**Kick-off: heavy robot rotary positioner table, 150 t**

Our vessel repair crews build and maintain their own equipment. They need a floor-standing table that turns vessels, rings and flanges about a vertical axis under a welding torch, and that a welding robot can drive as an external axis. We will build 20 a year.

**Work**
- 150 t, with its centre up to 200 mm off the axis.
- It stands on a full ring, on eight feet anywhere on the face, or on four feet 550 to 1,000 mm from the centre. Feet are at least 200 mm square.
- Flanges 1,200 to 2,200 mm across are clamped with our M16 T-nuts to DIN 508 for 22 mm slots.
- Some vessels have a bottom nozzle, 500 mm across, that projects 150 mm below their seat.

**Motion**
- Endless both ways, 0.01 to 0.20 rpm, with 45 kN m in all at the table, mostly to drag steadies and supports.
- It holds still without power and still knows its angle afterwards.
- It returns to a taught angle within 1 mm at 1 m radius. The face runs true within 0.5 mm.

**Connections**
- The separate control cabinet supplies 400 V three-phase for a 1.5 kW drive.
- 1,000 A of welding current returns from the turning work to two 120 mm² leads with M12 lugs. None of it may cross bearings or gears.

**Space**
- Work face no higher than 1,200 mm; swing within 3,200 mm; existing foundation 2,200 mm across.
- Under 10 t in all, for the bay crane.

**Surroundings**
- Indoors, with spatter, slag and grinding dust. Crews must reach the motor, the electrical connections and the grease points without lifting the table off.

**Maker**
- A plate fabrication shop that stocks plate in inch thicknesses. Its cutting tables take 2,000 mm across. It cannot turn or mill anything near this size; its grinder can take 0.5 mm off a large face.

## Design

The load comes first. 150 t is 1,472 kN, and 200 mm off the axis makes 294 kN m. With about 5.2 t of turning steel the support carries 1,523 kN. Four feet at radius 550 put 1,472/4 + 294/(2 × 0.55) = 635 kN on the worst one. Eight feet at radius 1,300 put 1,472/8 + 2 × 294/(8 × 1.3) = 241 kN on one, far out on the overhang. The first case sizes the middle of the table and the second its rim.

Gravity gives no torque about a vertical axis. Bearing drag is about 0.01 × 1,472 × 0.765 = 11 kN m, so most of the 45 kN m is for the steadies.

**What carries 1,523 kN without a machined seat**

Eight rollers under the table would each see up to 1,523/8 + 2 × 294/(8 × 0.765) = 286 kN, and they need a true track that this shop cannot turn. I buy a four-point slewing bearing with a 1,530 raceway. From weight and tilt, its equivalent load is 1,523 + 4 × 294/1.53 = 2,292 kN against a static 5,500, a factor of 2.4. The load's eccentricity, 294/1,523 = 0.19 m, is less than half the raceway's radius, so no part of the ring tries to lift.

Such a bearing still wants flat seats, and a welded drum comes out warped by millimetres. Grinding removes 0.5. So each M20 bearing bolt passes through a turned steel stop, 44 across, ground to its own surveyed gap. The nominal height is 5, and 2 to 8 takes up 3 of warp each way. The 36 stops of a ring lie in one plane within 0.05. Epoxy chocking resin fills the space between them, and the bolts clamp steel on steel.

The bearing stands on a drum: a 25.4 shell of 1,700 diameter between a 31.75 foot plate and a 31.75 top flange, with 24 gussets outside. The raceway lies at radius 765 and the shell's inside at 824.6, so the flange alone would bend inward. A seat wall 31.75 thick and 90 deep stands right under the raceway, on twelve ribs.

**A slotted face that cannot be milled**

Clamping 2,200 flanges from outside needs slots well past radius 1,100, so the face is 2,800 across and its slots run straight to radius 1,262. Cutting T-slots from solid is out. I build them in layers: a 50.8 face plate with mouths 23 wide, a 15.88 slot plate with openings 40 wide, and strips below. The mouths are 1 over standard because they are torch cut. Each plate is two halves, since 2,800 does not fit a 2,000 cutting table. Six slots are radial and eight lie in parallel pairs.

The four feet set the thickness of the face. In a 31.75 plate I estimate about 330 MPa at a slot's inner end, just under yield. The 50.8 plate is 50.3 after grinding. Even if the stress falls only in proportion to the thickness, 330 × 31.25/50.3 = 205 MPa is left, and I allow 335/1.5 = 223 in plate this thick.

If the face were welded to the frame it would take the frame's warp, and 0.5 of grinding would not clean it up. So the frame is welded and stress relieved alone. The welded face is clamped flat, upside down, and the frame is bedded onto it on 48 stops and resin and drawn down by 48 M12 screws from below. Only then is the face ground.

Under it, 36 outer ribs of 25.4 carry the overhang. Beyond the floor ring a rib is about 160 deep. With 160 of slot plate as its top flange its section modulus is about 183 cm³. The 241 kN foot acts 350 further out, so two ribs sharing it see 241,000 × 350/(2 × 183,000) = 230 MPa. One rib alone would yield, so face and skirt must spread the load. Inside, 18 ribs of 31.75 stand one on each side of every slot.

The 620 centre opening takes the 500 nozzle. A lift-out guard lies at its bottom, and its handles leave 238 of depth.

**Turning it from inside**

An external gear would leave teeth and pinion open to spatter and grinding dust, so the teeth are inside the bearing and the drive is inside the drum. The ring has 96 teeth of module 14 and the pinion 18, with their axes 546 apart. Tooth force is 45/0.672 = 67 kN. On 74 of face that is about 67,000/(74 × 14 × 0.31) = 210 MPa at the root, which calls for induction-hardened 42CrMo4; the hardening isn't specified in the model yet.

At the table, 45 kN m at 0.20 rpm is 0.94 kW. With efficiencies of 0.82, 0.94 and 0.96 for worm, planets and mesh, the motor must give 1.27 kW. A 1.5 kW four-pole motor does it. Through 1,350 × 5.33 = 7,200 to 1 it turns the table at 0.20 rpm from 1,440 rpm, and its 10.09 N m become 54 kN m. The reducer sees 8.8 kN m against 10 rated. A 3 kW motor would put about 21 kN m on it at full torque. The inverter is limited to 1.4 times rated torque, 14.7 kN m at the reducer against a 15 peak, so a snagged workpiece stalls the motor. The 2% left ignores the rotor's momentum, so the limit must come down. At 0.01 rpm the motor turns at 72 rpm, too slow to cool itself, so it has a separately fed fan. An 8 N m spring brake holds 8 × 7,200 = 58 kN m, and a multi-turn absolute encoder keeps the angle.

The reducer hangs in a 31.75 shelf on two 38.1 braces. Two jack screws push the shelf into mesh, along slots that allow 5 each way, and set the backlash to 0.42 to 0.56. Then eight M20 screws hold it, by friction of about 8 × 160 × 0.15 = 190 kN against 71 kN of tooth load, or 124 at the inverter's limit, and two dowels fix the place.

**Keeping 1,000 A out of the balls**

Current passes from the face through its screws and stops into the frame, then to a copper collector ring under the table. Four sprung copper-graphite brushes, rated 300 A each, take 250 A each. Four 95 mm² cables lead to an 80 × 9.53 copper busbar, which passes through the drum wall. Its end is bent 30° down, so that the welder's leads leave under a cover. Two clinch nuts let the leads be tightened from above.

All powered cables stay on the fixed side, so rotation is endless. The cabinet's cables enter by a conduit, are gripped by clips and plug into a panel behind a hatch. No plug fits another's socket.

**Making and assembling twenty a year**

At this number plate beats castings. Thick pieces are cut by plasma or flame and thinner ones mostly by laser; shells and skirts are rolled. Bearing holes are drilled and tapped after welding. Stops, guide pins and brush holders are turned.

The drive goes down into the open drum, then the electrics, then the bearing, bolted from above. With the mesh in view I set the backlash. The table comes down on two guide pins. Its 36 bolts go up from inside the drum, and the motor brings each in turn over an open hatch. Hands can reach the gears there, so I specify a key-switched service mode for the cabinet: the table turns only while the fitter keeps both hands on a pendant, and the robot cannot start it. Two holes in the table's floor ring give access to the outer ring's bolts later.

**Check against the brief**

- 150 t at 200 off axis: met by the bearing, factor 2.4. The drum's ribs and seat wall are still to be calculated, and the table's steelwork is to be load tested.
- Full ring: met, (1,472 + 2 × 294/1.3)/36 = 53 kN or 102 MPa a rib, against 230.
- Four feet: not shown. 205 MPa in the face against 223 allowed is an estimate with 8% to spare. The slot's end needs a detailed calculation, then a test. Smaller feet need a spreader plate.
- Eight feet anywhere: open. 230 MPa if two ribs share is all that 345/1.5 allows, and one alone would see 461. The spread has to be worked out, or the ribs deepened, before a test. This is the thinnest margin in the steelwork.
- Flanges 1,200 to 2,200, and the T-nuts: met by the slots, from radius 490 to 1,262. The studs of the four strap clamps supplied stand only 48 out of the face, so each job needs longer studs and step blocks.
- Nozzle: met, 620 wide and 238 deep.
- 0.20 rpm, 45 kN m and 1.5 kW at 400 V: met, with 54 kN m available. Smooth running at 0.01 rpm: to be tested. There the worm must keep an efficiency of 0.69 for 45 kN m, which its maker has to confirm.
- Endless turning, holding and angle without power: met, provided the cabinet stores the encoder's overflows. Its 65,536 motor turns are 65,536/7,200 = 9.1 table turns.
- 1 mm at 1 m: to be tested. Backlash alone is up to 0.56 × 1,000/672 = 0.83 at the tightest teeth and more elsewhere, so stations are approached from one side. Pitch error and wind-up remain to be worked out.
- Face true within 0.5: to be tested. I expect 0.3, from 0.2 of flatness and 0.1 of tilt, plus the bearing's own error, which its order must limit to 0.2 at the rim.
- 1,000 A clear of bearing and gears: met in the layout, since brushes and busbar are insulated from the drum, as long as the welder's return is not also earthed. Heating to be tested.
- Face height: met, 1,024 of 1,200. Swing: met, 2,800 of 3,200. Foundation: met, 1,952 of 2,200.
- Robot as external axis: open until the crews say how their robot's controller commands the cabinet's inverter.
- Spatter and dust: table and guard cover the gears, but the hatches' vents still lack filters.
- Under 10 t: met on an estimate of 7.8 t, to be weighed. The drum's lugs lie under the overhang, so drum and table are lifted separately.
- Access: met for motor, connections and grease points, through hatches, centre opening and outside nipples. Changing the pinion or reducer means lifting the table, the price of an enclosed drive.
- The resin is good to 120 °C, so hotter work must stand on insulating packing. That also blocks the welding current, so cables for 1,000 A must join such work to the face. Both are to come loose with each table, but aren't modelled yet: eight pads of mica laminate, 200 square and 25 thick, which see at most 635,000/200² = 16 MPa, and four 95 mm² cables for 250 A each, with clamps for the work and lugs that are bolted to the bare face with T-nuts. How warm the face gets under such work is to be tested.

design.py (build123d, millimetres) builds the pieces and their assembly, and ends with product, the parts list, where each made piece names the folder of its shop programs. Its other words: bodies: what moves as one, the first standing still; joins: how the copies of a body hold; joints: a tree, each at 0 in the pose drawn; flexible: thin and springy; stops: copies that meet at the end of a range; couples: gears, screws, belts and cables; followers: pushed along until they touch; springs: their two ends; cables: drawn only; order: each copy with the way it comes from, and how far; show: about six seconds of the product at work; in_place: wound, tied or threaded where it sits; carries: the load of its use; yearly: how many are made in a year; spec: the ratings, loads, sizes and flows of such a product; drives: what moves each axis; tools: tool points with their payload; unit: two parts of one bought reducer or screw; tolerances: datums, sizes and fits that matter, by piece. Part 1 of 4:

FILE: design.py
"""Heavy welding turntable, 150 t: a slotted table on an internally geared slewing bearing, driven from inside a welded drum."""

import math

from build123d import *


UP = (Align.CENTER, Align.CENTER, Align.MIN)
DOWN = (Align.CENTER, Align.CENTER, Align.MAX)
FIT_UP = 0.1  # where a plate is pushed up to a round wall and welded
DROP_IN = 1.5  # gap, filled by the weld, where one cut piece drops into another
LEAD_IN = 1
DOWEL_D, DOWEL_L, DOWEL_OUT, DOWEL_SEAT, DOWEL_FIT = 16, 40, 20, 15.98, 16.03  # ISO 2338: pressed to the floor of a hole in one piece, sliding in the other
GRINDING_STOCK = 0.5  # on the work face, which is screwed flat onto the finished frame and so takes none of its warp; the shop has no vertical lathe
BED_T = 5  # face, bearing rings and drive shelf stand on steel stops, 2 to 8 high, which take up 3 of warp each way in place of turned seats
STOP_D, FACE_STOP_D = 44, 28  # one round each bolt, so that it clamps steel on steel; under face and rings, resin fills in between

# Drum
FOOT_R, FOOT_T = 976, 31.75
FOOT_BORE_R = 50  # drains the drum
ANCHORS, ANCHOR_R, ANCHOR_D = 12, 945, 22  # for M20 anchors
SHELL_R, SHELL_H = 850, 551
SHELL_T = 25.4
FRONT_SHELL_AT, REAR_SHELL_AT = 190, 10  # the two seams
FLANGE_R, FLANGE_T = 876, 31.75
FLANGE_BORE_R = 746  # the table bolts' heads run inside it
FLANGE_Z = FOOT_T + SHELL_H
SEAT_Z = FLANGE_Z + FLANGE_T + BED_T
BAY_PITCH, NARROW_BAY = 30, 10
GUSSET_T, GUSSET_FOOT, GUSSET_HEAD = 15.88, 119, 21
GUSSET_ANGLES = [a + side * NARROW_BAY / 2 for a in range(0, 360, BAY_PITCH) for side in (-1, 1)]
SEAT_WALL_R, SEAT_WALL_T, SEAT_WALL_H, SEAT_WALL_AT = 786, 31.75, 90, 105  # stands under the raceway
DRUM_RIB_T, DRUM_RIB_HEAD, DRUM_RIB_NECK, DRUM_RIB_FOOT = 31.75, 78, 60, 160  # carry the seat wall
DRUM_RIB_ANGLES = range(0, 360, BAY_PITCH)
LUG_T, LUG_Z, LUG_OUT, LUG_R, LUG_EYE_D, LUG_TAIL = 19.05, 441, 44, 35, 36, 150
LUG_ANGLES = (270, 0, 90, 180)
ENTRY_AT, ENTRY_Z, ENTRY_D = 225, 207, 66  # the cabinet's cables come in here
SIGN_W, SIGN_H, SIGN_T, SIGN_Z = 195, 193, 0.91, 358
SIGN_ANGLES, RATING_PLATE_AT = (225, 255, 285, 315), 345
HATCH_ANGLES, HATCH_Z, HATCH_W, HATCH_H = (45, 165), 310, 190, 300
COVER_W, COVER_H, COVER_T, COVER_SCREW_W, COVER_SCREW_H, COVER_HOLE_D = 250, 360, 3.04, 220, 320, 9
VENT_L, VENT_W, VENT_PITCH, VENTS = 130, 8, 24, 9
VENT_HEIGHTS = [COVER_H / 2 + (k - (VENTS - 1) / 2) * VENT_PITCH for k in range(VENTS)]

# Slewing bearing: four-point balls, internal teeth
BEARING_R, BEARING_H, RING_H = 835, 94, 84
RACE_R, RING_GAP, BALL_D, BALLS, SPACER_D = 765, 4, 40, 100, 30
RING_STEP, GROOVE_R = BEARING_H - RING_H, BALL_D / 2 + 0.1
BOLTS, BOLT_D, SEAT_BOLT_L, TABLE_BOLT_L, BOLT_HOLE = 36, 20, 100, 120, 22  # the outer ring is bolted from above, the ring gear from below, inside the drum
OUTER_BOLT_R, OUTER_BOLT_AT, INNER_BOLT_R, INNER_BOLT_AT = 806, 5, 726, 2  # 25 of steel stay between the tooth roots and the inner holes
COUNTERBORE_D, COUNTERBORE_DEEP = 33, 22
OUTER_DOWEL_ANGLES, GUIDE_ANGLES = (10, 190), (7, 187)  # each midway between two bolts
GUIDE_D, GUIDE_L, GUIDE_OUT, GUIDE_NOSE_D, GUIDE_NOSE_L, GUIDE_SEAT, GUIDE_FIT = 20, 105, 75, 8, 30, 19.97, 20.1  # pins that lead the table onto the ring gear
SEAL_T, SEAL_ROOT, SEAL_LIP, SEAL_SQUEEZE = 3, 4, 9, 0.5
PORT_H, PORT_D, PORT_PITCH, PORT_DEEP, PORT_FACE_D, PORT_FACE_R = 38, 10, 1, 12, 18, 834
PIPE_PORT, PLUG_PORT = 240, 300
NIPPLE_PORTS = (0, 60, 120, 180)
LOADING_PLUG_AT, LOADING_PLUG_D = 329, 44
MODULE, PRESSURE_ANGLE, RING_TEETH, PINION_TEETH, BACKLASH = 14, 20, 96, 18, 0.5
RING_ADDENDUM, RING_FACE = 0.8 * MODULE, 74
SEAT_BED_RADII, TABLE_BED_RADII = (833, 767), (763, 691)  # as wide as the rings' faces; the stops keep the bolts' preload off them
TABLE_Z = SEAT_Z + BEARING_H + BED_T

# Table; angles count from its first slot
TABLE_TURN = 262.5
TABLE_R, OPENING_R, FACE_STOCK = 1400, 310, 50.8
FACE_T = FACE_STOCK - GRINDING_STOCK
SLOT_PLATE_T = 15.88  # the T-slots are built up from face plate, its bed, slot plate and strips
SLOT_W, SLOT_UNDER_W = 23, 40  # T-slot DIN 650, size 22, its mouth 1 wider for the torch's scatter and 71 deep in all
SLOT_FROM, SLOT_TO, SLOT_ENTRY_D = 490, 1292, 60
PAIR_OFFSET = 74
HALF_SLOTS = [(0, 0), (80, 0), (-80, 0), *[(a, side * PAIR_OFFSET) for a in (45, -45) for side in (-1, 1)]]  # angle, sideways offset
SLOTS = [(a + half, offset) for half in (0, 180) for a, offset in HALF_SLOTS]
MARK_RADII, MARK_W, MARK_DEEP = range(415, 1300, 140), 3, 0.3  # centring rings, cut about the guide pins' centre once the face is ground
SLOT_PLATE_AT = 115  # its seam lies on a rib, away from the face plate's
RISER_D = 40  # air and spare resin rise through them, and show that the face's bed is full
RISER_ROWS = {620: (30, 60, 120, 150, 200), 740: (90,), 1050: (30, 60, 90, 120, 150, 200)}  # radius and angles, all between the ribs
FACE_SCREW_D, FACE_SCREW_L, FACE_SCREW_HOLE, FACE_TAP_DEEP = 12, 35, 13.5, 22  # blind from below; they also carry the welding current into the frame
FACE_SCREW_ROWS = {520: (17.5, 72), 980: (10, 30, 60, 70, 88), 1270: (10, 30, 60, 70, 88)}  # radius, and angles to each side; all in bays that a straight driver reaches
STRIP_T, STRIP_W, STRIP_FROM, STRIP_TO, STRIP_END = 19.05, 60, 455, 1335, 86  # wider under the entry hole
MOUNT_R, MOUNT_BORE_R, MOUNT_T = 775, 610, 50.8
FLOOR_R, FLOOR_T = 930, 19.05
INNER_FLOOR_R, FLOOR_BORE_R = 440, 280  # outside this ring the bays stay open below, for torch and paint
KEY_HOLE_D, KEY_HOLE_ANGLES = 25, (0, 180)  # the table is turned to bring one over each seat bolt, to retighten it from outside
FLOOR_Z = TABLE_Z - BED_T
RIB_H = 220
RIB_Z = FLOOR_Z + FLOOR_T
SLOT_PLATE_Z = RIB_Z + RIB_H
FRAME_TOP = SLOT_PLATE_Z + SLOT_PLATE_T
FACE_PLATE_Z = FRAME_TOP + BED_T
FACE_Z = FACE_PLATE_Z + FACE_T
SKIRT_R, SKIRT_H = 1370, 116
SKIRT_T, SKIRTS, SKIRT_AT = 25.4, 3, 110
SLOT_PLATE_R = SKIRT_R - SKIRT_T - FIT_UP
SUPPORT_R, SUPPORT_T, SUPPORT_AT = 692, 38.1, 20  # inside the bolt circle, so that the table bolts' threads run out in open bays
SUPPORT_H = SLOT_PLATE_Z - TABLE_Z - MOUNT_T
NOTCH_ANGLE, NOTCH_DEEP = 6.5, 24  # where the strips pass
SLEEVE_R, SLEEVE_T = 403, 38.1
OUTER_RIB_T, OUTER_RIB_ANGLES, RIB_NOSE_R, RIB_NOSE_H, RIB_END_H = 25.4, range(5, 360, 10), 920, 55, 98
RIB_THROAT_R = 30  # rounds the corner that bears most under a load near the rim
RIB_RELIEF_L, RIB_RELIEF_H = 70, 30  # keeps the rib and its weld clear of the slot strips
INNER_RIB_T, INNER_RIB_ANGLES = 31.75, [a + half for half in (0, 180) for a in (10, 25, 45, 65, 90, 115, 135, 155, 170)]  # one on each side of every slot
SNIPE = 15  # clears the weld that a rib crosses
GUARD_R, GUARD_T, GUARD_SCREW_R, GUARD_SCREWS = 305, 3.04, 293, 6  # keeps hands and slag from the gears
HANDLE_Y, HANDLE_PITCH, HANDLE_H, HANDLE_D, HANDLE_THREAD_L = 170, 120, 50, 12, 14  # two bow handles lift the guard
FLAG_T, FLAG_W, FLAG_H, FLAG_R = 19.05, 40, 55, 297

# Clamps
STRAP_L, STRAP_W, STRAP_T, STRAP_NOSE_W = 140, 48, 19.05, 32
STRAP_NOSE_L, STRAP_NOSE_ANGLE, STRAP_SLOT_W, STRAP_SLOT_FROM, STRAP_SLOT_TO = 30, 15, 20, 40, 85
CLAMPS = [(0, 545, 90, 48), (100, 520, -80, 70), (180, 520, -90, 80), (280, 525, -80, 70)]  # slot, radius, strap's heading, heel to stud
STUD_D, STUD_L, STUD_OUT = 16, 110, 48
T_NUT_W, T_NUT_FOOT, T_NUT_H, T_NUT_TONGUE = 35, 14, 28, 21.7  # DIN 508
COLLAR_NUT_AF, COLLAR_NUT_H, COLLAR_D, COLLAR_T = 24, 24, 31, 5  # DIN 6331; 60 N m on it gives the strap its 20 kN

# Drive, on the far side of the drum; x and y count from the pinion's axis
PINION_Y = MODULE * (RING_TEETH - PINION_TEETH) / 2
WORM_RATIO, PLANET_RATIO = 15, 90
BRACE_T, BRACE_X, BRACE_H, BRACE_FRONT, BRACE_HOLE_D = 38.1, 248, 447, -265, 160
PAD_FROM, PAD_TO, PAD_H, HORN_L, HORN_H = -215, 100, 10, 35, 45  # the brace's seat for the shelf, and its horn for the jack screw
FIXTURE_HOLE_D, FIXTURE_HOLES = 6.5, [(x, y) for x in (70, 340) for y in (150, 370)]  # hold the brace while its pad is milled
SHELF_T, SHELF_W, SHELF_FRONT, SHELF_BACK_R = 31.75, 534, -210, 708  # the table bolts and their driver pass behind it
PAD_Z = FOOT_T + BRACE_H
SHELF_Z = PAD_Z + BED_T
JACK_H = BRACE_H + BED_T + SHELF_T / 2
SHELF_SCREW_YS, SHELF_DOWEL_Y, SHELF_SCREW_D, SHELF_SLOT_W, SHELF_TAP_DEEP = (-172, -102, -32, 38), -67, 20, 22, 40  # a straight driver passes inside the ring gear
SHELF_TRAVEL, JACK_D, JACK_L = 5, 16, 80  # each way; 0.1 of travel is 0.07 of backlash, which is set to 0.42 to 0.56 at the tightest teeth
REDUCER_SCREWS, REDUCER_SCREW_D, REDUCER_SCREW_HOLE = 12, 16, 17.5
SPIGOT_D, SPIGOT_H, REDUCER_FLANGE_D, REDUCER_FLANGE_T, REDUCER_PCD = 250, 25, 325, 28, 295
REDUCER_STAGES = [(272, 105), (244, 165), (186, 235)]  # diameter, depth under the flange's face
NECK_D, NECK_TOP_D, NECK_H, OUTPUT_D, OUTPUT_SHOULDER = 210, 160, 108, 110, 116
CARRIER_D, CARRIER_TOP, CARRIER_BOTTOM = 228, 30, 100
WORM_X, WORM_DEEP, WORM_D, WHEEL_D, WHEEL_W = 90, 305, 45, 134, 32
WORM_BOX_HALF, WORM_BOX_H, BELL_D, INPUT_FACE, INPUT_FLANGE_T = 103, 140, 120, 178, 24
SPLINES, SPLINE_MINOR, SPLINE_MAJOR, SPLINE_W, SPLINE_CORNER, SPLINE_L = 10, 82, 92, 12, 0.5, 74  # ISO 14, 10 x 82 x 92
PINION_H, PINION_FACE, PINION_HUB_D, PINION_RECESS_D, PINION_RECESS, PINION_CHAMFER, PINION_FILLET = 106, 80, 140, 120, 30, 4, 2
PINION_TIP_R, PINION_ROOT_R = MODULE * (PINION_TEETH / 2 + 1), MODULE * (PINION_TEETH / 2 - 1.25)
END_PLATE_D, END_PLATE_T, END_SCREWS, END_SCREW_PCD, END_SCREW_HOLE = 114, 16, 3, 48, 13.5

# Motor, IEC 90L B5, with brake, encoder and forced fan
MOTOR_FLANGE_D, MOTOR_FLANGE_T, MOTOR_PCD, MOTOR_SPIGOT_D, MOTOR_SPIGOT_H, MOTOR_SCREW_D, MOTOR_HOLE_D = 200, 11, 165, 130, 3.5, 10, 12
MOTOR_SHAFT_D, MOTOR_SHAFT_L, MOTOR_KEY_W, MOTOR_KEY_H, MOTOR_KEY_L = 24, 50, 8, 3, 40
MOTOR_L, MOTOR_BODY_D, MOTOR_NECK_D, MOTOR_NECK_L, MOTOR_FIN_D, FIN_FROM, FIN_TO = 232, 144, 137, 35, 174, 45, 207
ROTOR_D, ROTOR_FROM, ROTOR_L, AIR_GAP = 82, 60, 110, 0.3
MOTOR_BOX, MOTOR_BOX_TOP, MOTOR_BOX_AT, GLAND_H, GLAND_OUT = 98, 134, 100, 108, 71
GLANDS = [(80, 26, 13), (125, 16, 5)]  # distance from the flange's face, size, cable: for the supply and for the brake's lead
BRAKE_D, BRAKE_L, BRAKE_PCD, BRAKE_BORE, BRAKE_HUB_D, BRAKE_HUB_L, BRAKE_SCREW_D = 103, 49.8, 90, 19, 30, 20, 5
BRAKE_FLANGE, BRAKE_DISC, BRAKE_PLATE, BRAKE_GAP, BRAKE_SLEEVE, BRAKE_LEAD_Z = 7, 7, 6, 0.2, 9, 32
BRAKE_KEY_W, BRAKE_KEY_H = 6, 2.5
ENCODER_PLATE_T, ENCODER_PLATE_BORE = 4.76, 46
ENCODER_D, ENCODER_BORE, ENCODER_RIM, ENCODER_HUB_D, ENCODER_H, ENCODER_SET_Z = 40.74, 15, 10, 27, 18, 14
READER_FACE, READER_L, READER_W, READER_T, READER_SCREW_X, READER_SCREW_Y, READER_SINK = 20.57, 25, 35, 10, 37.57, 14, 3.2
ENCODER_DEEP = MOTOR_L + BRAKE_L + ENCODER_PLATE_T
COWL_BORE, COWL_T, COWL_FROM, COWL_TO, COWL_SCREW_AT, FAN_AT, FAN_BOX_OUT = 176, 1.5, 209, 392, 220, 342, 120
FAN_HUB_R, FAN_HUB_L = 28, 30

# Welding return; x counts outward from the drum's axis
RETURN_AT = 225
COLLECTOR_R, COLLECTOR_BORE_R, COLLECTOR_T, COLLECTOR_SCREW_R, COLLECTOR_SCREWS, COLLECTOR_HOLE_D = 390, 310, 9.53, 324, 12, 9
BRUSH_R, BRUSH_ANGLES, BRUSH_D, BRUSH_H, BRUSH_STEM_D, BRUSH_STEM_L, BRUSH_THREAD_L = 363, (-32, -16, 16, 32), 44, 50, 12, 135, 50
BRUSH_GIVE, BRUSH_WEAR = 6, 20  # how far a brush can be pushed in, and how far its spring lets it follow
TRACK_Z = FLOOR_Z - COLLECTOR_T
BRUSH_Z = TRACK_Z - BRUSH_H
SPRING_D, SPRING_WIRE, SPRING_COILS, SPRING_FITTED, SPRING_FREE = 30, 2.5, 11, 55, 110  # 96 N on a new brush and 61 N on a worn one
POST_X, POST_W, POST_WALL, POST_H, POST_HEAD_W, POST_HEAD_T, POST_VENT_D = 385, 76.2, 6.35, 520, 100, 15.88, 16
POST_STUD_D, POST_STUD_L, POST_STUD_PITCH, POST_STUD_HOLE = 10, 90, 40, 11  # nuts on four studs level the brush plate and set its height, 8 each way
POST_TOP = FOOT_T + POST_H + POST_HEAD_T
BRUSH_PLATE_FROM, BRUSH_PLATE_TO, BRUSH_PLATE_W, BRUSH_PLATE_T, BRUSH_PLATE_CORNER = 255, 440, 490, 25.4, 20
HOLDER_D, HOLDER_H, HOLDER_BORE, HOLDER_SPRING_BORE, HOLDER_STEM_BORE = 56, 102, 44.2, 33, 13
HOLDER_GAP = 8  # from the holders' mouths to the track's lowest spot, to which the brush plate is set
BRUSH_PLATE_Z = TRACK_Z - HOLDER_GAP - HOLDER_H
BRUSH_PLATE_TOP = BRUSH_PLATE_Z + BRUSH_PLATE_T
HOLDER_FLANGE_D, HOLDER_FLANGE_T, HOLDER_SCREW_R, HOLDER_SCREW_D = 86, 14, 35, 6
SWITCH_D, SWITCH_L, SWITCH_GAP, SWITCH_NUT_AF, SWITCH_NUT_T = 18, 92, 4, 24, 4
INSULATOR_XS, INSULATOR_H, INSULATOR_D, INSULATOR_THREAD, INSULATOR_STUD = (675, 770), 60, 50, 10, 14
BUSBAR_T, BUSBAR_W, BUSBAR_FROM, BUSBAR_TO, BUSBAR_HEAD_L, BUSBAR_HEAD_W, BUSBAR_CORNER, BUSBAR_HOLE_D = 9.53, 80, 640, 852, 60, 250, 8, 13.5
TAB_ANGLE, TAB_BEND_R, TAB_L = 30, 12, 46  # its end is bent down, so that the leads pass under the cover's front
BUSBAR_Z = FOOT_T + INSULATOR_H
BUSBAR_LUGS = [(662, y) for y in (-105, -65, 65, 105)]
BUSBAR_TERMINALS = [(28, y) for y in (-20, 20)]  # on the tab; they take the welder's return leads, on 120 mm2 lugs DIN 46235
CLINCH_D, CLINCH_H, CLINCH_SHANK_D, CLINCH_SHANK_L = 20.35, 8.5, 17, 3  # self-clinching nuts M12 under the tab, where no spanner has room
WINDOW_W, WINDOW_H, WINDOW_Z = 110, 40, 100  # where the busbar passes the shell
CABLE_LUG_W, CABLE_LUG_T, CABLE_LUG_L, CABLE_LUG_TUBE, CABLE_LUG_BORE, CABLE_LUG_BARREL = 28, 4, 55, 17.5, 13.5, 26
BOX_W, BOX_FRONT, BOX_TOP, BOX_H, BOX_T, BOX_BEND_R = 208, 955, 133, 55, 3.04, 3
EAR_ANGLE, EAR_W, EAR_SCREW_Z, EAR_HOLE_D, EAR_RELIEF = 4.7, 20, 146, 6.6, 4

# Sockets and cable ways
PANEL_AT, PANEL_X, PANEL_W, PANEL_H, PANEL_FOOT, PANEL_T, PANEL_BEND_R = HATCH_ANGLES[1], 600, 200, 205, 65, 4.76, 6
PANEL_SCREWS, PANEL_HOLE_D = [(-42, y) for y in (-35, 50)], 9  # between the sockets, where a driver passes
POWER_THREAD, SIGNAL_THREAD, SOCKET_PITCH = 20, 16, 1.5
SIGNAL_NUT_AF, SIGNAL_NUT_T = 19, 2.8
BACKSHELL_D, BACKSHELL_L, BACKSHELL_GLAND_L, BACKSHELL_EARTH_Z, BACKSHELL_EARTH_OUT = 28, 60, 16, 30, 20
SOCKET_H, POWER_SOCKET_Y, SIGNAL_SOCKET_YS, SOCKET_TAIL = 175, -65, (-10, 30, 70), 18
P_CLIPS = {12: (13.5, 19.5, 5.93, 289), 4: (11, 17, 3.21, 268)}  # by bore: from the cable to the screw and to the legs' end, the liner's straight run and its arc
P_CLIP_W, P_CLIP_T, P_CLIP_GAP, P_CLIP_BEND, P_CLIP_SCREW_D, P_CLIP_HOLE = 12, 0.8, 0.2, 1.5, 5, 5.3
LINER_W, LINER_T, LINER_LIP, LINER_LAP = 14.4, 1.5, 0.8, 2
LANE_BORES, LANE_XS = (12, 4, 4, 4), (270, 380)  # two lined clips grip each cable in line with its socket; the cables are 13, 4.5, 5 and 5 thick
EARTH_X, EARTH_Y = 540, -135
EARTH_LUG_W, EARTH_LUG_T, EARTH_LUG_L, EARTH_LUG_TUBE, EARTH_LUG_BORE, EARTH_LUG_BARREL = 10, 1.7, 18, 5.5, 3.8, 8
CONDUIT_D, CONDUIT_WALL, CONDUIT_IN, CONDUIT_LEAD, CONDUIT_BEND_R, CONDUIT_TURN, CONDUIT_TAIL = 63.5, 3, 8, 125, 160, 70, 270
CONDUIT_X = SHELL_R - SHELL_T + CONDUIT_IN  # it starts inside the round hole
BUSH_LIP, BUSH_L, BUSH_BORE = 3, 15, 53  # covers each raw end
STAY_T, STAY_W, STAY_BACK, STAY_FRONT, STAY_BEND_R = 6.35, 116, 85, 80, 12  # x counts on from the conduit's mouth
STAY_H = ENTRY_Z - CONDUIT_D / 2 - FOOT_T
CLIP_X, CLIP_PITCH, CLIP_T, CLIP_W, CLIP_SCREW_D = -30, 90, 2, 20, 6
GRIP_XS, GRIP_YS, GRIP_SIDES = (46, 68), (-17.5, -34, 10, 35), (1, -1, 1, 1)  # two more take the pull off each of the cabinet's cables; the side is that of the screw

# Grease pipe
PIPE_D, PIPE_WALL, PIPE_BEND_R, PIPE_SOCKET = 6.35, 0.9, 16, 10
PIPE_SADDLE_D = 7
PIPE_R = FLANGE_R + PIPE_SADDLE_D / 2
PIPE_Z = FLANGE_Z + FLANGE_T / 2
PIPE_RISE = SEAT_Z + PORT_H - PIPE_Z
FITTING_L, FITTING_AF = 20, 12
PIPE_FROM = PORT_FACE_R + FITTING_L - PIPE_SOCKET
PIPE_SKEW = math.degrees(math.asin(PIPE_BEND_R / PIPE_R))  # the lower bend ends this far round the rim
PIPE_DROP_R = PIPE_R * math.cos(math.radians(PIPE_SKEW))
PIPE_SADDLE_ANGLES, PIPE_SADDLE_PITCH, SADDLE_T, SADDLE_W = (237.5, 213, 188.5), 20, 1, 9
BLOCK_AT, BLOCK_W, BLOCK_FROM, BLOCK_TO, BLOCK_SCREW_YS = 165, 19.05, -15, 45, (-8, 8)  # holds the pipe's end and its nipple
BLOCK_NIPPLE_Y, BLOCK_NIPPLE_DEEP, BLOCK_HOLE_D, GREASE_WAY_D = 24, 11, 6.6, 4
PIPE_LIFT = 14  # the pipe leaves the rim in a straight line, this far round from the block
PIPE_ARC = PIPE_PORT - PIPE_SKEW - PIPE_LIFT - BLOCK_AT
PIPE_CHORD = (FLANGE_R + BLOCK_W / 2 - PIPE_BEND_R - (PIPE_R - PIPE_BEND_R) * math.cos(math.radians(PIPE_LIFT))) / math.sin(math.radians(PIPE_LIFT))
PIPE_TAIL = (PIPE_R - PIPE_BEND_R) * math.sin(math.radians(PIPE_LIFT)) - PIPE_CHORD * math.cos(math.radians(PIPE_LIFT)) - BLOCK_TO - FITTING_L + PIPE_SOCKET

# Grease for the teeth: a nipple on the drum's back feeds a spout beside the pinion
GEAR_NIPPLE_AT, GEAR_NIPPLE_Z = 135, 260
SPOUT_X, SPOUT_GAP = -190, 3
SPOUT_RISE = SEAT_Z + RING_STEP + RING_FACE / 2 - (SHELF_Z + SHELF_T + FITTING_L - PIPE_SOCKET)
SPOUT_REACH = -SPOUT_X - PINION_TIP_R - SPOUT_GAP

# Standard fasteners
CAP_HEADS = {3: (5.5, 2.5), 5: (8.5, 4), 6: (10, 5), 8: (13, 6), 10: (16, 8), 12: (18, 10), 16: (24, 14), 20: (30, 17)}  # head diameter, key
BUTTON_HEADS = {4: (7.6, 2.2, 2.5), 5: (9.5, 2.75, 3), 6: (10.5, 3.3, 4), 8: (14, 4.4, 5)}  # head diameter, height, key
HEXAGONS = {10: (16, 6.4, 8.4, 5), 12: (18, 7.5, 10.8, 6), 16: (24, 10, 14.8, 8)}  # across flats, heights of head, nut and thin nut
WASHERS = {6: (6.4, 12, 1.6), 10: (10.5, 20, 2), 12: (13, 24, 2.5), 20: (21, 37, 3)}  # bore, outside, thickness
LOCK_WASHER_D, LOCK_WASHER_W, LOCK_WASHER_T = 11.8, 2.5, 1.6  # DIN 127 B, M6
CONE_WASHER_D, CONE_WASHER_T = 29, 3  # DIN 6796, M12
DISC_SPRING_D, DISC_SPRING_BORE, DISC_SPRING_T, DISC_SPRINGS = 25, 12.2, 1.5, 2  # DIN 2093 A, 2.05 high when free
SUNK_HEAD_D = 17.92  # ISO 10642 M8
PITCH = {3: 0.5, 4: 0.7, 5: 0.8, 6: 1, 8: 1.25, 10: 1.5, 12: 1.75, 16: 2, 20: 2.5}


def polar(r, angle):
    return r * math.cos(math.radians(angle)), r * math.sin(math.radians(angle))


def ring_of(r, count, start=0, centre=(0, 0)):
    return [(centre[0] + x, centre[1] + y) for x, y in (polar(r, start + 360 * k / count) for k in range(count))]


def turned(angle, x, y):
    return polar(math.hypot(x, y), angle + math.degrees(math.atan2(y, x)))


def arc_angle(length, r):
    return math.degrees(length / r)


def reach(r, aside):
    """How far a plate runs out inside a round wall, until the corner that stands aside meets it."""
    return round(math.sqrt(r**2 - aside**2) - FIT_UP, 1)


def outward(angle, r, z):
    """A place on a round wall, its z pointing away from the drum's axis and its x downward."""
    return Rot(0, 0, angle) * Pos(r, 0, z) * Rot(0, 90, 0)


def upright(angle, r, z, thickness):
    """A place for a radial plate: its x points outward and its y up."""
    return Rot(0, 0, angle) * Pos(r, thickness / 2, z) * Rot(90, 0, 0)


def annulus(outer_r, inner_r):
    with BuildSketch() as sketch:
        Circle(outer_r)
        Circle(inner_r, mode=Mode.SUBTRACT)
    return sketch.sketch


def wall(outer_r, thickness, height, span, start=0, z=0):
    """A stretch of round wall, from the angle start on through span."""
    with BuildPart() as part:
        with BuildSketch(Plane.XZ.rotated((0, 0, start))):
            with Locations((outer_r, z)):
                Rectangle(thickness, height, align=(Align.MAX, Align.MIN))
        revolve(axis=Axis.Z, revolution_arc=span)
    return part.part


def fold(thickness, radius, width, leg):
    """A right-angled bend and its leg: the sheet comes from -x, lying on z = 0, and turns up."""
    outer = radius + thickness
    with BuildPart() as part:
        with BuildSketch(Plane.XZ):
            with Locations((0, outer)):
                Circle(outer)
                Circle(radius, mode=Mode.SUBTRACT)
            Rectangle(outer, outer, align=Align.MIN, mode=Mode.INTERSECT)
            with Locations((radius, outer)):
                Rectangle(thickness, leg - outer, align=Align.MIN)
        extrude(amount=width / 2, both=True)
    return part.part


def on_slot_plate(angle):
    """Where an angle of the table falls on either half of the slot plate."""
    return (angle - SLOT_PLATE_AT + 90) % 180 - 90


# Hole patterns that two or more pieces share
OUTER_BOLTS = ring_of(OUTER_BOLT_R, BOLTS, OUTER_BOLT_AT)
INNER_BOLTS = ring_of(INNER_BOLT_R, BOLTS, INNER_BOLT_AT)
OUTER_DOWELS = [polar(OUTER_BOLT_R, a) for a in OUTER_DOWEL_ANGLES]
GUIDES = [polar(INNER_BOLT_R, a) for a in GUIDE_ANGLES]
ANCHOR_HOLES = ring_of(ANCHOR_R, ANCHORS)
COLLECTOR_HOLES = ring_of(COLLECTOR_SCREW_R, COLLECTOR_SCREWS)
GUARD_HOLES = ring_of(GUARD_SCREW_R, GUARD_SCREWS)
HANDLE_HOLES = [(x * HANDLE_PITCH / 2, y * HANDLE_Y) for y in (-1, 1) for x in (-1, 1)]
SHELF_SCREWS = [(side * BRACE_X, y) for side in (-1, 1) for y in SHELF_SCREW_YS]
SHELF_DOWELS = [(side * BRACE_X, SHELF_DOWEL_Y) for side in (-1, 1)]
REDUCER_HOLES = ring_of(REDUCER_PCD / 2, REDUCER_SCREWS, 180 / REDUCER_SCREWS)
END_HOLES = ring_of(END_SCREW_PCD / 2, END_SCREWS)
MOTOR_HOLES = ring_of(MOTOR_PCD / 2, 4, 45)
BRAKE_HOLES = ring_of(BRAKE_PCD / 2, 3, 180)
READER_HOLES = [(READER_SCREW_X, side * READER_SCREW_Y) for side in (-1, 1)]
POST_HOLES = [(x * POST_STUD_PITCH / 2, y * POST_STUD_PITCH / 2) for x in (-1, 1) for y in (-1, 1)]
BRUSH_SPOTS = [polar(BRUSH_R, a) for a in BRUSH_ANGLES]
HOLDER_HOLES = ring_of(HOLDER_SCREW_R, 2)
CLIP_HOLES = [(CLIP_X, side * CLIP_PITCH / 2) for side in (-1, 1)]
LANE_YS = (POWER_SOCKET_Y, *SIGNAL_SOCKET_YS)
LANE_CLIPS = [(x, y, 1, bore) for y, bore in zip(LANE_YS, LANE_BORES) for x in LANE_XS]  # x, y, side, bore
GRIP_CLIPS = [(x, y, side, bore) for y, side, bore in zip(GRIP_YS, GRIP_SIDES, LANE_BORES) for x in GRIP_XS]
LANE_HOLES, GRIP_HOLES = [[(x, y + side * P_CLIPS[bore][0]) for x, y, side, bore in clips] for clips in (LANE_CLIPS, GRIP_CLIPS)]
FOOT_TAPS = [  # x, y, thread, depth
    *[(*polar(x, RETURN_AT), INSULATOR_THREAD, 21) for x in INSULATOR_XS],
    *[(*turned(PANEL_AT, PANEL_X + x, y), 8, 21) for x, y in PANEL_SCREWS],
    (*turned(PANEL_AT, EARTH_X, EARTH_Y), 6, 15),
    *[(*turned(PANEL_AT, x, y), P_CLIP_SCREW_D, 14) for x, y in LANE_HOLES],
]
RIM_TAPS = [  # place, thread, depth
    *[(outward(a, FLANGE_R, (FLANGE_T + side * PIPE_SADDLE_PITCH) / 2), 4, 12) for a in PIPE_SADDLE_ANGLES for side in (-1, 1)],
    *[(outward(BLOCK_AT, FLANGE_R, FLANGE_T / 2) * Pos(0, y), 6, 16) for y in BLOCK_SCREW_YS],
]
COVER_HOLES = [(arc_angle(side * COVER_SCREW_W / 2, SHELL_R), row * COVER_SCREW_H / 2) for side in (-1, 1) for row in (-1, 0, 1)]  # angle, height
FRONT_SHELL_TAPS = [(RETURN_AT - FRONT_SHELL_AT + side * EAR_ANGLE, EAR_SCREW_Z - FOOT_T) for side in (-1, 1)]
REAR_SHELL_TAPS = [(hatch - REAR_SHELL_AT + a, HATCH_Z - FOOT_T + z) for hatch in HATCH_ANGLES for a, z in COVER_HOLES]
NOTCH_ANGLES = sorted((a - SUPPORT_AT + math.degrees(math.asin(offset / (SUPPORT_R - SUPPORT_T / 2)))) % 180 for a, offset in HALF_SLOTS)
SLOT_PLATE_SLOTS = [(on_slot_plate(a), offset) for a, offset in HALF_SLOTS]
RISERS = [polar(r, a - SLOT_PLATE_AT) for r, angles in RISER_ROWS.items() for a in angles]
HALF_SCREWS = [(r, side * a) for r, angles in FACE_SCREW_ROWS.items() for a in angles for side in (-1, 1)]  # radius, angle
FACE_TAPS = [polar(r, a) for r, a in HALF_SCREWS]
SLOT_PLATE_HOLES = [polar(r, on_slot_plate(a)) for r, a in HALF_SCREWS]
FACE_SCREWS = [polar(r, a + half) for half in (0, 180) for r, a in HALF_SCREWS]
SHELL_TAP_DEEP = 18


# ---------------------------------------------------------------- Drum


def make_foot_plate():
    with BuildPart() as plate:
        extrude(annulus(FOOT_R, FOOT_BORE_R), FOOT_T)
        with Locations(*ANCHOR_HOLES):
            Hole(ANCHOR_D / 2)
        for x, y, thread, deep in FOOT_TAPS:
            with Locations((x, y, FOOT_T)):
                Hole(thread / 2, deep)
    return plate.part


def make_front_shell():
    window = arc_angle(WINDOW_W, SHELL_R)
    with BuildPart() as shell:
        add(wall(SHELL_R, SHELL_T, SHELL_H, 180))
        with Locations(outward(ENTRY_AT - FRONT_SHELL_AT, SHELL_R, ENTRY_Z - FOOT_T)):
            Hole(ENTRY_D / 2, 2 * SHELL_T)
        add(wall(SHELL_R + 1, SHELL_T + 2, WINDOW_H, window, RETURN_AT - FRONT_SHELL_AT - window / 2, WINDOW_Z - FOOT_T - WINDOW_H / 2), mode=Mode.SUBTRACT)
        with Locations(*[outward(a, SHELL_R, z) for a, z in FRONT_SHELL_TAPS]):
            Hole(6 / 2, SHELL_TAP_DEEP)
    return shell.part


def make_rear_shell():
    hatch = arc_angle(HATCH_W, SHELL_R)
    with BuildPart() as shell:
        add(wall(SHELL_R, SHELL_T, SHELL_H, 180))
        for a in HATCH_ANGLES:
            add(wall(SHELL_R + 1, SHELL_T + 2, HATCH_H, hatch, a - REAR_SHELL_AT - hatch / 2, HATCH_Z - FOOT_T - HATCH_H / 2), mode=Mode.SUBTRACT)
        with Locations(*[outward(a, SHELL_R, z) for a, z in REAR_SHELL_TAPS]):
            Hole(8 / 2, SHELL_TAP_DEEP)
        with Locations(outward(GEAR_NIPPLE_AT - REAR_SHELL_AT, SHELL_R, GEAR_NIPPLE_Z - FOOT_T)):
            Hole(PORT_D / 2, 2 * SHELL_T)
    return shell.part


def make_top_flange():
    with BuildPart() as flange:
        extrude(annulus(FLANGE_R, FLANGE_BORE_R), FLANGE_T)
        with Locations(*OUTER_BOLTS):
            Hole(BOLT_D / 2)
        with Locations((0, 0, FLANGE_T)), Locations(*OUTER_DOWELS):
            Hole(DOWEL_SEAT / 2, DOWEL_L - DOWEL_OUT)
        for place, thread, deep in RIM_TAPS:
            with Locations(place):
                Hole(thread / 2, deep)
    return flange.part


def make_gusset():
    with BuildPart() as gusset:
        with BuildSketch():
            Polygon((0, 0), (GUSSET_FOOT, 0), (GUSSET_HEAD, SHELL_H), (0, SHELL_H), align=None)
        extrude(amount=GUSSET_T)
    return gusset.part


def make_seat_wall():
    with BuildPart() as ring:
        add(wall(SEAT_WALL_R, SEAT_WALL_T, SEAT_WALL_H, 180))
    return ring.part


def make_drum_rib():
    top = SHELL_H - SEAT_WALL_H
    with BuildPart() as rib:
        with BuildSketch() as outline:
            Polygon((0, 0), (0, top), (-DRUM_RIB_HEAD, top), (-DRUM_RIB_HEAD, top - DRUM_RIB_NECK), (-DRUM_RIB_FOOT, 0), align=None)
            chamfer(outline.vertices().sort_by_distance((0, 0))[0], SNIPE)
        extrude(amount=DRUM_RIB_T)
    return rib.part


def make_lifting_lug():
    slope = math.degrees(math.atan2(LUG_TAIL, LUG_OUT) - math.asin(LUG_R / math.hypot(LUG_OUT, LUG_TAIL)))
    x, y = polar(LUG_R, slope - 90)
    with BuildPart() as lug:
        with BuildSketch():
            with BuildLine():
                Polyline((LUG_OUT, LUG_R), (0, LUG_R), (0, -LUG_TAIL), (LUG_OUT + x, y))
                ThreePointArc((LUG_OUT + x, y), (LUG_OUT + LUG_R, 0), (LUG_OUT, LUG_R))
            make_face()
            with Locations((LUG_OUT, 0)):
                Circle(LUG_EYE_D / 2, mode=Mode.SUBTRACT)
        extrude(amount=LUG_T)
    return lug.part


BRACE_L = reach(SHELL_R - SHELL_T, BRACE_X + BRACE_T / 2) - PINION_Y - BRACE_FRONT


def brace_outline(stock=0):
    """x runs from its front edge to the shell, y is up."""
    with BuildSketch() as sketch:
        Rectangle(BRACE_L, BRACE_H - PAD_H, align=Align.MIN)
        Rectangle(HORN_L, BRACE_H + HORN_H, align=Align.MIN)
        with Locations((PAD_FROM - BRACE_FRONT, 0)):
            Rectangle(PAD_TO - PAD_FROM, BRACE_H + stock, align=Align.MIN)
        with Locations((BRACE_L / 2, BRACE_H / 2)):
            Circle(BRACE_HOLE_D / 2, mode=Mode.SUBTRACT)  # hand hole to the reducer's oil plugs
    return sketch.sketch


def make_drive_brace():
    with BuildPart() as brace:
        extrude(brace_outline(), BRACE_T)
        with Locations(Plane.ZX.offset(BRACE_H)):
            with Locations(*[(BRACE_T / 2, y - BRACE_FRONT) for y in SHELF_SCREW_YS]):
                Hole(SHELF_SCREW_D / 2, SHELF_TAP_DEEP)
            with Locations((BRACE_T / 2, SHELF_DOWEL_Y - BRACE_FRONT)):
                Hole(DOWEL_SEAT / 2, DOWEL_L - DOWEL_OUT)
        with Locations(Plane.YZ.offset(HORN_L)), Locations((JACK_H, BRACE_T / 2)):
            Hole(JACK_D / 2, HORN_L)
        with Locations(*FIXTURE_HOLES):
            Hole(FIXTURE_HOLE_D / 2)
    return brace.part


def make_brush_post():
    with BuildPart() as post:
        with BuildSketch():
            RectangleRounded(POST_W, POST_W, 2 * POST_WALL)
            RectangleRounded(POST_W - 2 * POST_WALL, POST_W - 2 * POST_WALL, POST_WALL, mode=Mode.SUBTRACT)
        extrude(amount=POST_H)
    return post.part


def make_post_head():
    with BuildPart() as head:
        with BuildSketch():
            RectangleRounded(POST_HEAD_W, POST_HEAD_W, 8)
        extrude(amount=POST_HEAD_T)
        with Locations(*POST_HOLES):
            Hole(POST_STUD_D / 2)
        Hole(POST_VENT_D / 2)  # lets the post breathe while it is welded and stress relieved
    return head.part


def make_service_cover():
    span, vent = arc_angle(COVER_W, SHELL_R), arc_angle(VENT_L, SHELL_R)
    with BuildPart() as cover:
        add(wall(SHELL_R + COVER_T, COVER_T, COVER_H, span))
        with Locations(*[outward(span / 2 + a, SHELL_R, COVER_H / 2 + z) for a, z in COVER_HOLES]):
            Hole(COVER_HOLE_D / 2, 2 * COVER_T)
        with Locations(*[(0, 0, z - VENT_W / 2) for z in VENT_HEIGHTS]):
            add(wall(SHELL_R + COVER_T + 1, COVER_T + 2, VENT_W, vent, (span - vent) / 2), mode=Mode.SUBTRACT)
    return cover.part


def make_placard():
    with BuildPart() as placard:
        with BuildSketch(Plane.XZ):
            with Locations((SHELL_R, 0)):
                Rectangle(SIGN_T, SIGN_H, align=Align.MIN)
        revolve(axis=Axis.Z, revolution_arc=arc_angle(SIGN_W, SHELL_R))
    return placard.part


# ---------------------------------------------------------------- Table


def keyhole_slots(slots, width):
    with BuildSketch() as sketch:
        for angle, offset in slots:
            with Locations(Rot(0, 0, angle) * Pos(0, offset)):
                with Locations(((SLOT_FROM + SLOT_TO) / 2, 0)):
                    SlotCenterToCenter(SLOT_TO - SLOT_FROM, width)
                with Locations((SLOT_TO, 0)):
                    Circle(SLOT_ENTRY_D / 2)
    return sketch.sketch


def half_disc(r):
    with BuildSketch() as sketch:
        add(annulus(r, OPENING_R))
        Rectangle(2 * r, 4 * r, align=(Align.MIN, Align.CENTER), mode=Mode.INTERSECT)
    return sketch.sketch


def make_face_plate():
    """Half of the face: the cutting table takes 2,000 across, so two halves are butt welded"""
    with BuildPart() as plate:
        extrude(half_disc(TABLE_R), FACE_T)
        extrude(keyhole_slots(HALF_SLOTS, SLOT_W), FACE_T, mode=Mode.SUBTRACT)
        with Locations(*FACE_TAPS):
            Cylinder(FACE_SCREW_D / 2, FACE_TAP_DEEP, align=UP, mode=Mode.SUBTRACT)
        with BuildSketch(Plane.XZ):
            with Locations(*[(r, FACE_T) for r in MARK_RADII]):
                Polygon((0, -MARK_DEEP), (MARK_W, MARK_DEEP), (-MARK_W, MARK_DEEP), align=None)
        revolve(axis=Axis.Z, mode=Mode.SUBTRACT)
    return plate.part


def make_slot_plate():
    with BuildPart() as plate:
        extrude(half_disc(SLOT_PLATE_R), SLOT_PLATE_T)
        extrude(keyhole_slots(SLOT_PLATE_SLOTS, SLOT_UNDER_W), SLOT_PLATE_T, mode=Mode.SUBTRACT)
        with Locations(*RISERS):
            Hole(RISER_D / 2)
        with Locations(*SLOT_PLATE_HOLES):
            Hole(FACE_SCREW_HOLE / 2)
    return plate.part


def make_face_bed():
    """Resin, spread on the back of the face between foam dams and waxed slot bars, and pressed down to the stops by the frame.
    Its edges are painted with the table; work hotter than 120 C stands on insulating packing"""
    with BuildPart() as bed:
        extrude(annulus(SKIRT_R, OPENING_R), BED_T)
        extrude(keyhole_slots(SLOTS, SLOT_UNDER_W), BED_T, mode=Mode.SUBTRACT)
        with Locations(*FACE_SCREWS):
            Hole(FACE_STOP_D / 2)
    return bed.part


def make_stop(d, bore):
    """Each is parted off and ground to its own surveyed gap, and stands on a spot dressed bright and level; all are drawn at the mean height"""
    with BuildPart() as ring:
        extrude(annulus(d / 2, bore / 2), BED_T)
    return ring.part


def make_slot_strip():
    with BuildPart() as strip:
        with BuildSketch():
            Rectangle(STRIP_TO - STRIP_FROM, STRIP_W, align=(Align.MIN, Align.CENTER))
            with Locations((STRIP_TO - STRIP_FROM, 0)):
                Rectangle(STRIP_END, STRIP_END, align=(Align.MAX, Align.CENTER))
        extrude(amount=STRIP_T)
    return strip.part


def make_skirt():
    with BuildPart() as skirt:
        with BuildSketch(Plane.XZ):
            with Locations((SKIRT_R, 0)):
                Rectangle(SKIRT_T, SKIRT_H, align=(Align.MAX, Align.MIN))
        revolve(axis=Axis.Z, revolution_arc=360 / SKIRTS)
    return skirt.part


def make_support_ring():
    with BuildPart() as ring:
        add(wall(SUPPORT_R, SUPPORT_T, SUPPORT_H, 180))
        for a in NOTCH_ANGLES:
            add(wall(SUPPORT_R + 1, SUPPORT_T + 2, NOTCH_DEEP, NOTCH_ANGLE, a - NOTCH_ANGLE / 2, SUPPORT_H - NOTCH_DEEP), mode=Mode.SUBTRACT)
    return ring.part


def make_centre_sleeve():
    with BuildPart() as sleeve:
        extrude(annulus(SLEEVE_R, SLEEVE_R - SLEEVE_T), RIB_H)
    return sleeve.part


def make_outer_rib():
    """x is the radius, y the height above the floor ring."""
    step, heel, end = RIB_H - SUPPORT_H, MOUNT_R + DROP_IN, reach(SKIRT_R - SKIRT_T, OUTER_RIB_T / 2)
    with BuildPart() as rib:
        with BuildSketch() as outline:
            Polygon((SUPPORT_R, step), (heel, step), (heel, 0), (RIB_NOSE_R, 0), (RIB_NOSE_R, RIB_NOSE_H), (end, RIB_H - RIB_END_H), (end, RIB_H), (SUPPORT_R + RIB_RELIEF_L, RIB_H), (SUPPORT_R, RIB_H - RIB_RELIEF_H), align=None)
            chamfer(outline.vertices().sort_by_distance((end, RIB_H))[0], SNIPE)
            fillet(outline.vertices().sort_by_distance((RIB_NOSE_R, RIB_NOSE_H))[0], RIB_THROAT_R)
        extrude(amount=OUTER_RIB_T)
    return rib.part


def make_inner_rib():
    step, heel, end = RIB_H - SUPPORT_H, MOUNT_BORE_R - DROP_IN, reach(SUPPORT_R - SUPPORT_T, INNER_RIB_T / 2)
    with BuildPart() as rib:
        with BuildSketch() as outline:
            Polygon((SLEEVE_R, 0), (heel, 0), (heel, step), (end, step), (end, RIB_H), (SLEEVE_R, RIB_H), align=None)
            chamfer(outline.vertices().group_by(Axis.Y)[-1], SNIPE)
            with Locations((heel, step)):
                Circle(SNIPE, mode=Mode.SUBTRACT)  # clears the mounting ring's edge
        extrude(amount=INNER_RIB_T)
    return rib.part


def make_mounting_ring():
    with BuildPart() as ring:
        extrude(annulus(MOUNT_R, MOUNT_BORE_R), MOUNT_T)
        with Locations(*INNER_BOLTS):
            Hole(BOLT_D / 2)
        with Locations(*GUIDES):
            Cylinder(GUIDE_SEAT / 2, GUIDE_L - GUIDE_OUT, align=UP, mode=Mode.SUBTRACT)
    return ring.part


def make_guide_pin():
    """Its nose lies on z = 0."""
    with BuildPart() as pin:
        Cone(GUIDE_NOSE_D / 2, GUIDE_D / 2, GUIDE_NOSE_L, align=UP)
        with Locations((0, 0, GUIDE_NOSE_L)):
            Cylinder(GUIDE_D / 2, GUIDE_L - GUIDE_NOSE_L, align=UP)
        chamfer(pin.edges().group_by(Axis.Z)[-1], LEAD_IN)
    return pin.part


def make_outer_floor():
    with BuildPart() as floor:
        extrude(annulus(FLOOR_R, MOUNT_R + DROP_IN), FLOOR_T)
        with Locations(*[polar(OUTER_BOLT_R, a) for a in KEY_HOLE_ANGLES]):
            Hole(KEY_HOLE_D / 2)
    return floor.part


def make_inner_floor():
    with BuildPart() as floor:
        extrude(annulus(INNER_FLOOR_R, FLOOR_BORE_R), FLOOR_T)
        with Locations(*COLLECTOR_HOLES, *GUARD_HOLES):
            Hole(8 / 2)
    return floor.part


def make_centre_guard():
    with BuildPart() as guard:
        Cylinder(GUARD_R, GUARD_T, align=UP)
        with Locations(*GUARD_HOLES):
            Hole(COVER_HOLE_D / 2)
        with Locations(*HANDLE_HOLES):
            Hole(EAR_HOLE_D / 2)
    return guard.part

def make_bow_handle():
    half, top = HANDLE_PITCH / 2, HANDLE_H - HANDLE_D / 2
    with BuildPart() as handle:
        with BuildLine(Plane.XZ) as path:
            FilletPolyline((-half, 0), (-half, top), (half, top), (half, 0), radius=1.5 * HANDLE_D)
        with BuildSketch():
            with Locations((-half, 0)):
                Circle(HANDLE_D / 2)
        sweep(path=path.line)
        with GridLocations(HANDLE_PITCH, 0, 2, 1):
            Cylinder(6 / 2, HANDLE_THREAD_L, align=UP, mode=Mode.SUBTRACT)
    return handle.part


def make_home_flag():
    with BuildPart() as flag:
        with BuildSketch():
            Rectangle(FLAG_W, FLAG_H, align=(Align.CENTER, Align.MIN))
        extrude(amount=FLAG_T)
    return flag.part


def make_strap_clamp():
    nose, drop = STRAP_L - STRAP_NOSE_L, STRAP_NOSE_L * math.tan(math.radians(STRAP_NOSE_ANGLE))
    with BuildPart() as strap:
        with BuildSketch():
            Polygon((0, -STRAP_W / 2), (nose, -STRAP_W / 2), (STRAP_L, -STRAP_NOSE_W / 2), (STRAP_L, STRAP_NOSE_W / 2), (nose, STRAP_W / 2), (0, STRAP_W / 2), align=None)
            with Locations(((STRAP_SLOT_FROM + STRAP_SLOT_TO) / 2, 0)):
                SlotCenterToCenter(STRAP_SLOT_TO - STRAP_SLOT_FROM, STRAP_SLOT_W, mode=Mode.SUBTRACT)
        extrude(amount=STRAP_T)
        with BuildSketch(Plane.XZ):
            Polygon((nose, STRAP_T), (STRAP_L, STRAP_T - drop), (STRAP_L, STRAP_T), align=None)
        extrude(amount=STRAP_W, both=True, mode=Mode.SUBTRACT)
    return strap.part


# ---------------------------------------------------------------- Gear teeth and slewing bearing


def involute(teeth, r, thinned=0):
    """Half a tooth's angle at radius r."""
    pitch_r, pressure = MODULE * teeth / 2, math.radians(PRESSURE_ANGLE)
    roll = math.acos(min(pitch_r * math.cos(pressure) / r, 1))
    return math.degrees((math.pi * MODULE / 2 - thinned) / (2 * pitch_r) + math.tan(pressure) - pressure - math.tan(roll) + roll)


def toothed(teeth, flank, root_r):
    """A gear's outline with a tooth on +x. The flank is a run of (radius, half angle) up to the tip; one arc joins two flanks at the root."""
    pitch, (foot_r, foot), (tip_r, tip) = 360 / teeth, flank[0], flank[-1]
    with BuildLine() as tooth:
        for side in (-1, 1):
            Spline(*[polar(r, side * half) for r, half in flank])
        ThreePointArc(polar(tip_r, -tip), (tip_r, 0), polar(tip_r, tip))
        ThreePointArc(polar(foot_r, foot), polar(root_r, pitch / 2), polar(foot_r, pitch - foot))
    return Face(Wire([edge.rotate(Axis.Z, k * pitch) for k in range(teeth) for edge in tooth.edges()]))


def pin_holes(spots, d, z, deep):
    """One round hole and one short radial slot with their lead-ins, from the face at z."""
    with BuildPart() as holes:
        for wider, length, taper in ((0, deep, 0), (2 * LEAD_IN, math.copysign(LEAD_IN, deep), 45)):
            with BuildSketch(Plane.XY.offset(z)):
                with Locations(spots[0]):
                    Circle((d + wider) / 2)
                with Locations(spots[1]):
                    SlotCenterToCenter(2, d + wider, rotation=math.degrees(math.atan2(spots[1][1], spots[1][0])))
            extrude(amount=abs(length), dir=(0, 0, math.copysign(1, deep)), taper=taper)
    return holes.part


def make_bed(radii, bolts, pins, pin_d):
    """Resin, spread on the open seat between two foam dams and pressed down to the stops by the waxed ring; the dams are pulled off afterwards."""
    with BuildPart() as bed:
        extrude(annulus(*radii), BED_T)
        with Locations(*bolts):
            Hole(STOP_D / 2)
        with Locations(*pins):
            Hole(pin_d / 2 + 1)
    return bed.part


def make_bearing_outer_ring():
    bore = RACE_R + RING_GAP / 2
    with BuildPart() as ring:
        extrude(annulus(BEARING_R, bore), RING_H)
        chamfer(ring.edges().filter_by(GeomType.CIRCLE).sort_by(SortBy.RADIUS)[-2:], 2)
        with Locations((0, 0, BEARING_H / 2)):
            Torus(RACE_R, GROOVE_R, mode=Mode.SUBTRACT)
        with Locations((0, 0, RING_STEP)):
            Cylinder(bore + SEAL_ROOT, SEAL_T, align=DOWN, mode=Mode.SUBTRACT)
        with Locations((0, 0, RING_H)), Locations(*OUTER_BOLTS):
            CounterBoreHole(BOLT_HOLE / 2, COUNTERBORE_D / 2, COUNTERBORE_DEEP)
        add(pin_holes(OUTER_DOWELS, DOWEL_FIT, 0, DOWEL_OUT + 4), mode=Mode.SUBTRACT)
        with Locations(*[outward(a, PORT_FACE_R, PORT_H) for a in (PIPE_PORT, PLUG_PORT, *NIPPLE_PORTS)]):
            Cylinder(PORT_FACE_D / 2, 2, align=UP, mode=Mode.SUBTRACT)
            Cylinder(PORT_D / 2, PORT_DEEP, align=DOWN, mode=Mode.SUBTRACT)
            Cylinder(3, PORT_FACE_R - RACE_R, align=DOWN, mode=Mode.SUBTRACT)  # grease way to the balls
        with BuildSketch(Plane(outward(LOADING_PLUG_AT, BEARING_R, PORT_H))):  # the loading plug's seam and its drawing hole
            add(annulus(LOADING_PLUG_D / 2 + 0.3, LOADING_PLUG_D / 2))
            Circle(4)
        extrude(amount=-PORT_DEEP, mode=Mode.SUBTRACT)
    return ring.part


def make_bearing_inner_ring():
    rim, pitch_r = RACE_R - RING_GAP / 2, MODULE * RING_TEETH / 2
    tip_r, root_r = pitch_r - RING_ADDENDUM, pitch_r + 1.25 * MODULE
    flank = [(r, involute(RING_TEETH, r)) for r in (tip_r + (root_r - tip_r) * k / 3 for k in range(4))]
    with BuildPart() as ring:
        with BuildSketch(Plane.XZ):
            Polygon((tip_r - 1, 0), (rim, 0), (rim, RING_H), (root_r + 1, RING_H), (root_r + 1, RING_FACE), (tip_r - 1, RING_FACE), align=None)
            with Locations((RACE_R, BEARING_H / 2 - RING_STEP)):
                Circle(GROOVE_R, mode=Mode.SUBTRACT)
            with Locations((rim, RING_H - RING_STEP)):
                Rectangle(SEAL_ROOT, SEAL_T, align=(Align.MAX, Align.MIN), mode=Mode.SUBTRACT)
        revolve(axis=Axis.Z)
        with Locations(*INNER_BOLTS):
            Hole(BOLT_HOLE / 2)
        add(pin_holes(GUIDES, GUIDE_FIT, RING_H, -RING_H), mode=Mode.SUBTRACT)
        extrude(toothed(RING_TEETH, flank, tip_r), RING_H, dir=(0, 0, 1), mode=Mode.SUBTRACT)
    return ring.part


def make_bearing_balls():
    with BuildPart() as balls:
        Torus(RACE_R, SPACER_D / 2)
        with PolarLocations(RACE_R, BALLS, 180 / BALLS):
            Sphere(BALL_D / 2, rotation=(90, 0, 0))
    return balls.part


def make_seal(side):
    """A lip strip: the upper one (side 1) sits in the ring gear and points outward, the lower one (side -1) the other way."""
    root, across = RACE_R - side * (RING_GAP / 2 + SEAL_ROOT), SEAL_ROOT + RING_GAP
    section = [(0, -SEAL_SQUEEZE), (across + SEAL_LIP, -SEAL_SQUEEZE), (across + SEAL_LIP, SEAL_T / 2), (across, SEAL_T), (0, SEAL_T)]
    with BuildPart() as seal:
        with BuildSketch(Plane.XZ):
            Polygon(*[(root + side * x, side * z) for x, z in section], align=None)
        revolve(axis=Axis.Z)
    return seal.part


# ---------------------------------------------------------------- Drive


def make_drive_shelf():
    """The origin lies on the pinion's axis. Two jack screws push the shelf along its slots into mesh; then it is screwed down and dowelled."""
    with BuildPart() as shelf:
        with BuildSketch():
            with Locations((0, SHELF_FRONT)):
                Rectangle(SHELF_W, SHELF_BACK_R, align=(Align.CENTER, Align.MIN))
            with Locations((0, -PINION_Y)):
                Circle(SHELF_BACK_R, mode=Mode.INTERSECT)
            with Locations(*SHELF_SCREWS):
                SlotCenterToCenter(2 * SHELF_TRAVEL, SHELF_SLOT_W, rotation=90, mode=Mode.SUBTRACT)
        extrude(amount=SHELF_T)
        with Locations(Rot(180, 0, 0)):
            CounterSinkHole(SPIGOT_D / 2, SPIGOT_D / 2 + LEAD_IN, counter_sink_angle=90)
        with Locations(*REDUCER_HOLES):
            Hole(REDUCER_SCREW_HOLE / 2)
        with Locations(*SHELF_DOWELS):
            Hole(DOWEL_FIT / 2)
        with Locations((SPOUT_X, 0)):
            Hole(PORT_D / 2)
    return shelf.part


def spline(play=0, flank_play=0, tip_play=0):
    """Straight-sided spline, centred on its minor diameter; the play comes off the shaft."""
    with BuildSketch() as sketch:
        Circle(SPLINE_MINOR / 2 - play)
        with PolarLocations(0, SPLINES):
            RectangleRounded(SPLINE_MAJOR / 2 - tip_play, SPLINE_W - 2 * flank_play, SPLINE_CORNER, align=(Align.MIN, Align.CENTER))
    return sketch.sketch


def pinion_flank(steps=8):
    """The involute from the base circle to the tip, in even steps of roll."""
    base_r = MODULE * PINION_TEETH / 2 * math.cos(math.radians(PRESSURE_ANGLE))
    roll = math.sqrt(PINION_TIP_R**2 - base_r**2)
    return [(r, involute(PINION_TEETH, r, BACKLASH)) for r in (math.hypot(base_r, roll * k / steps) for k in range(steps + 1))]
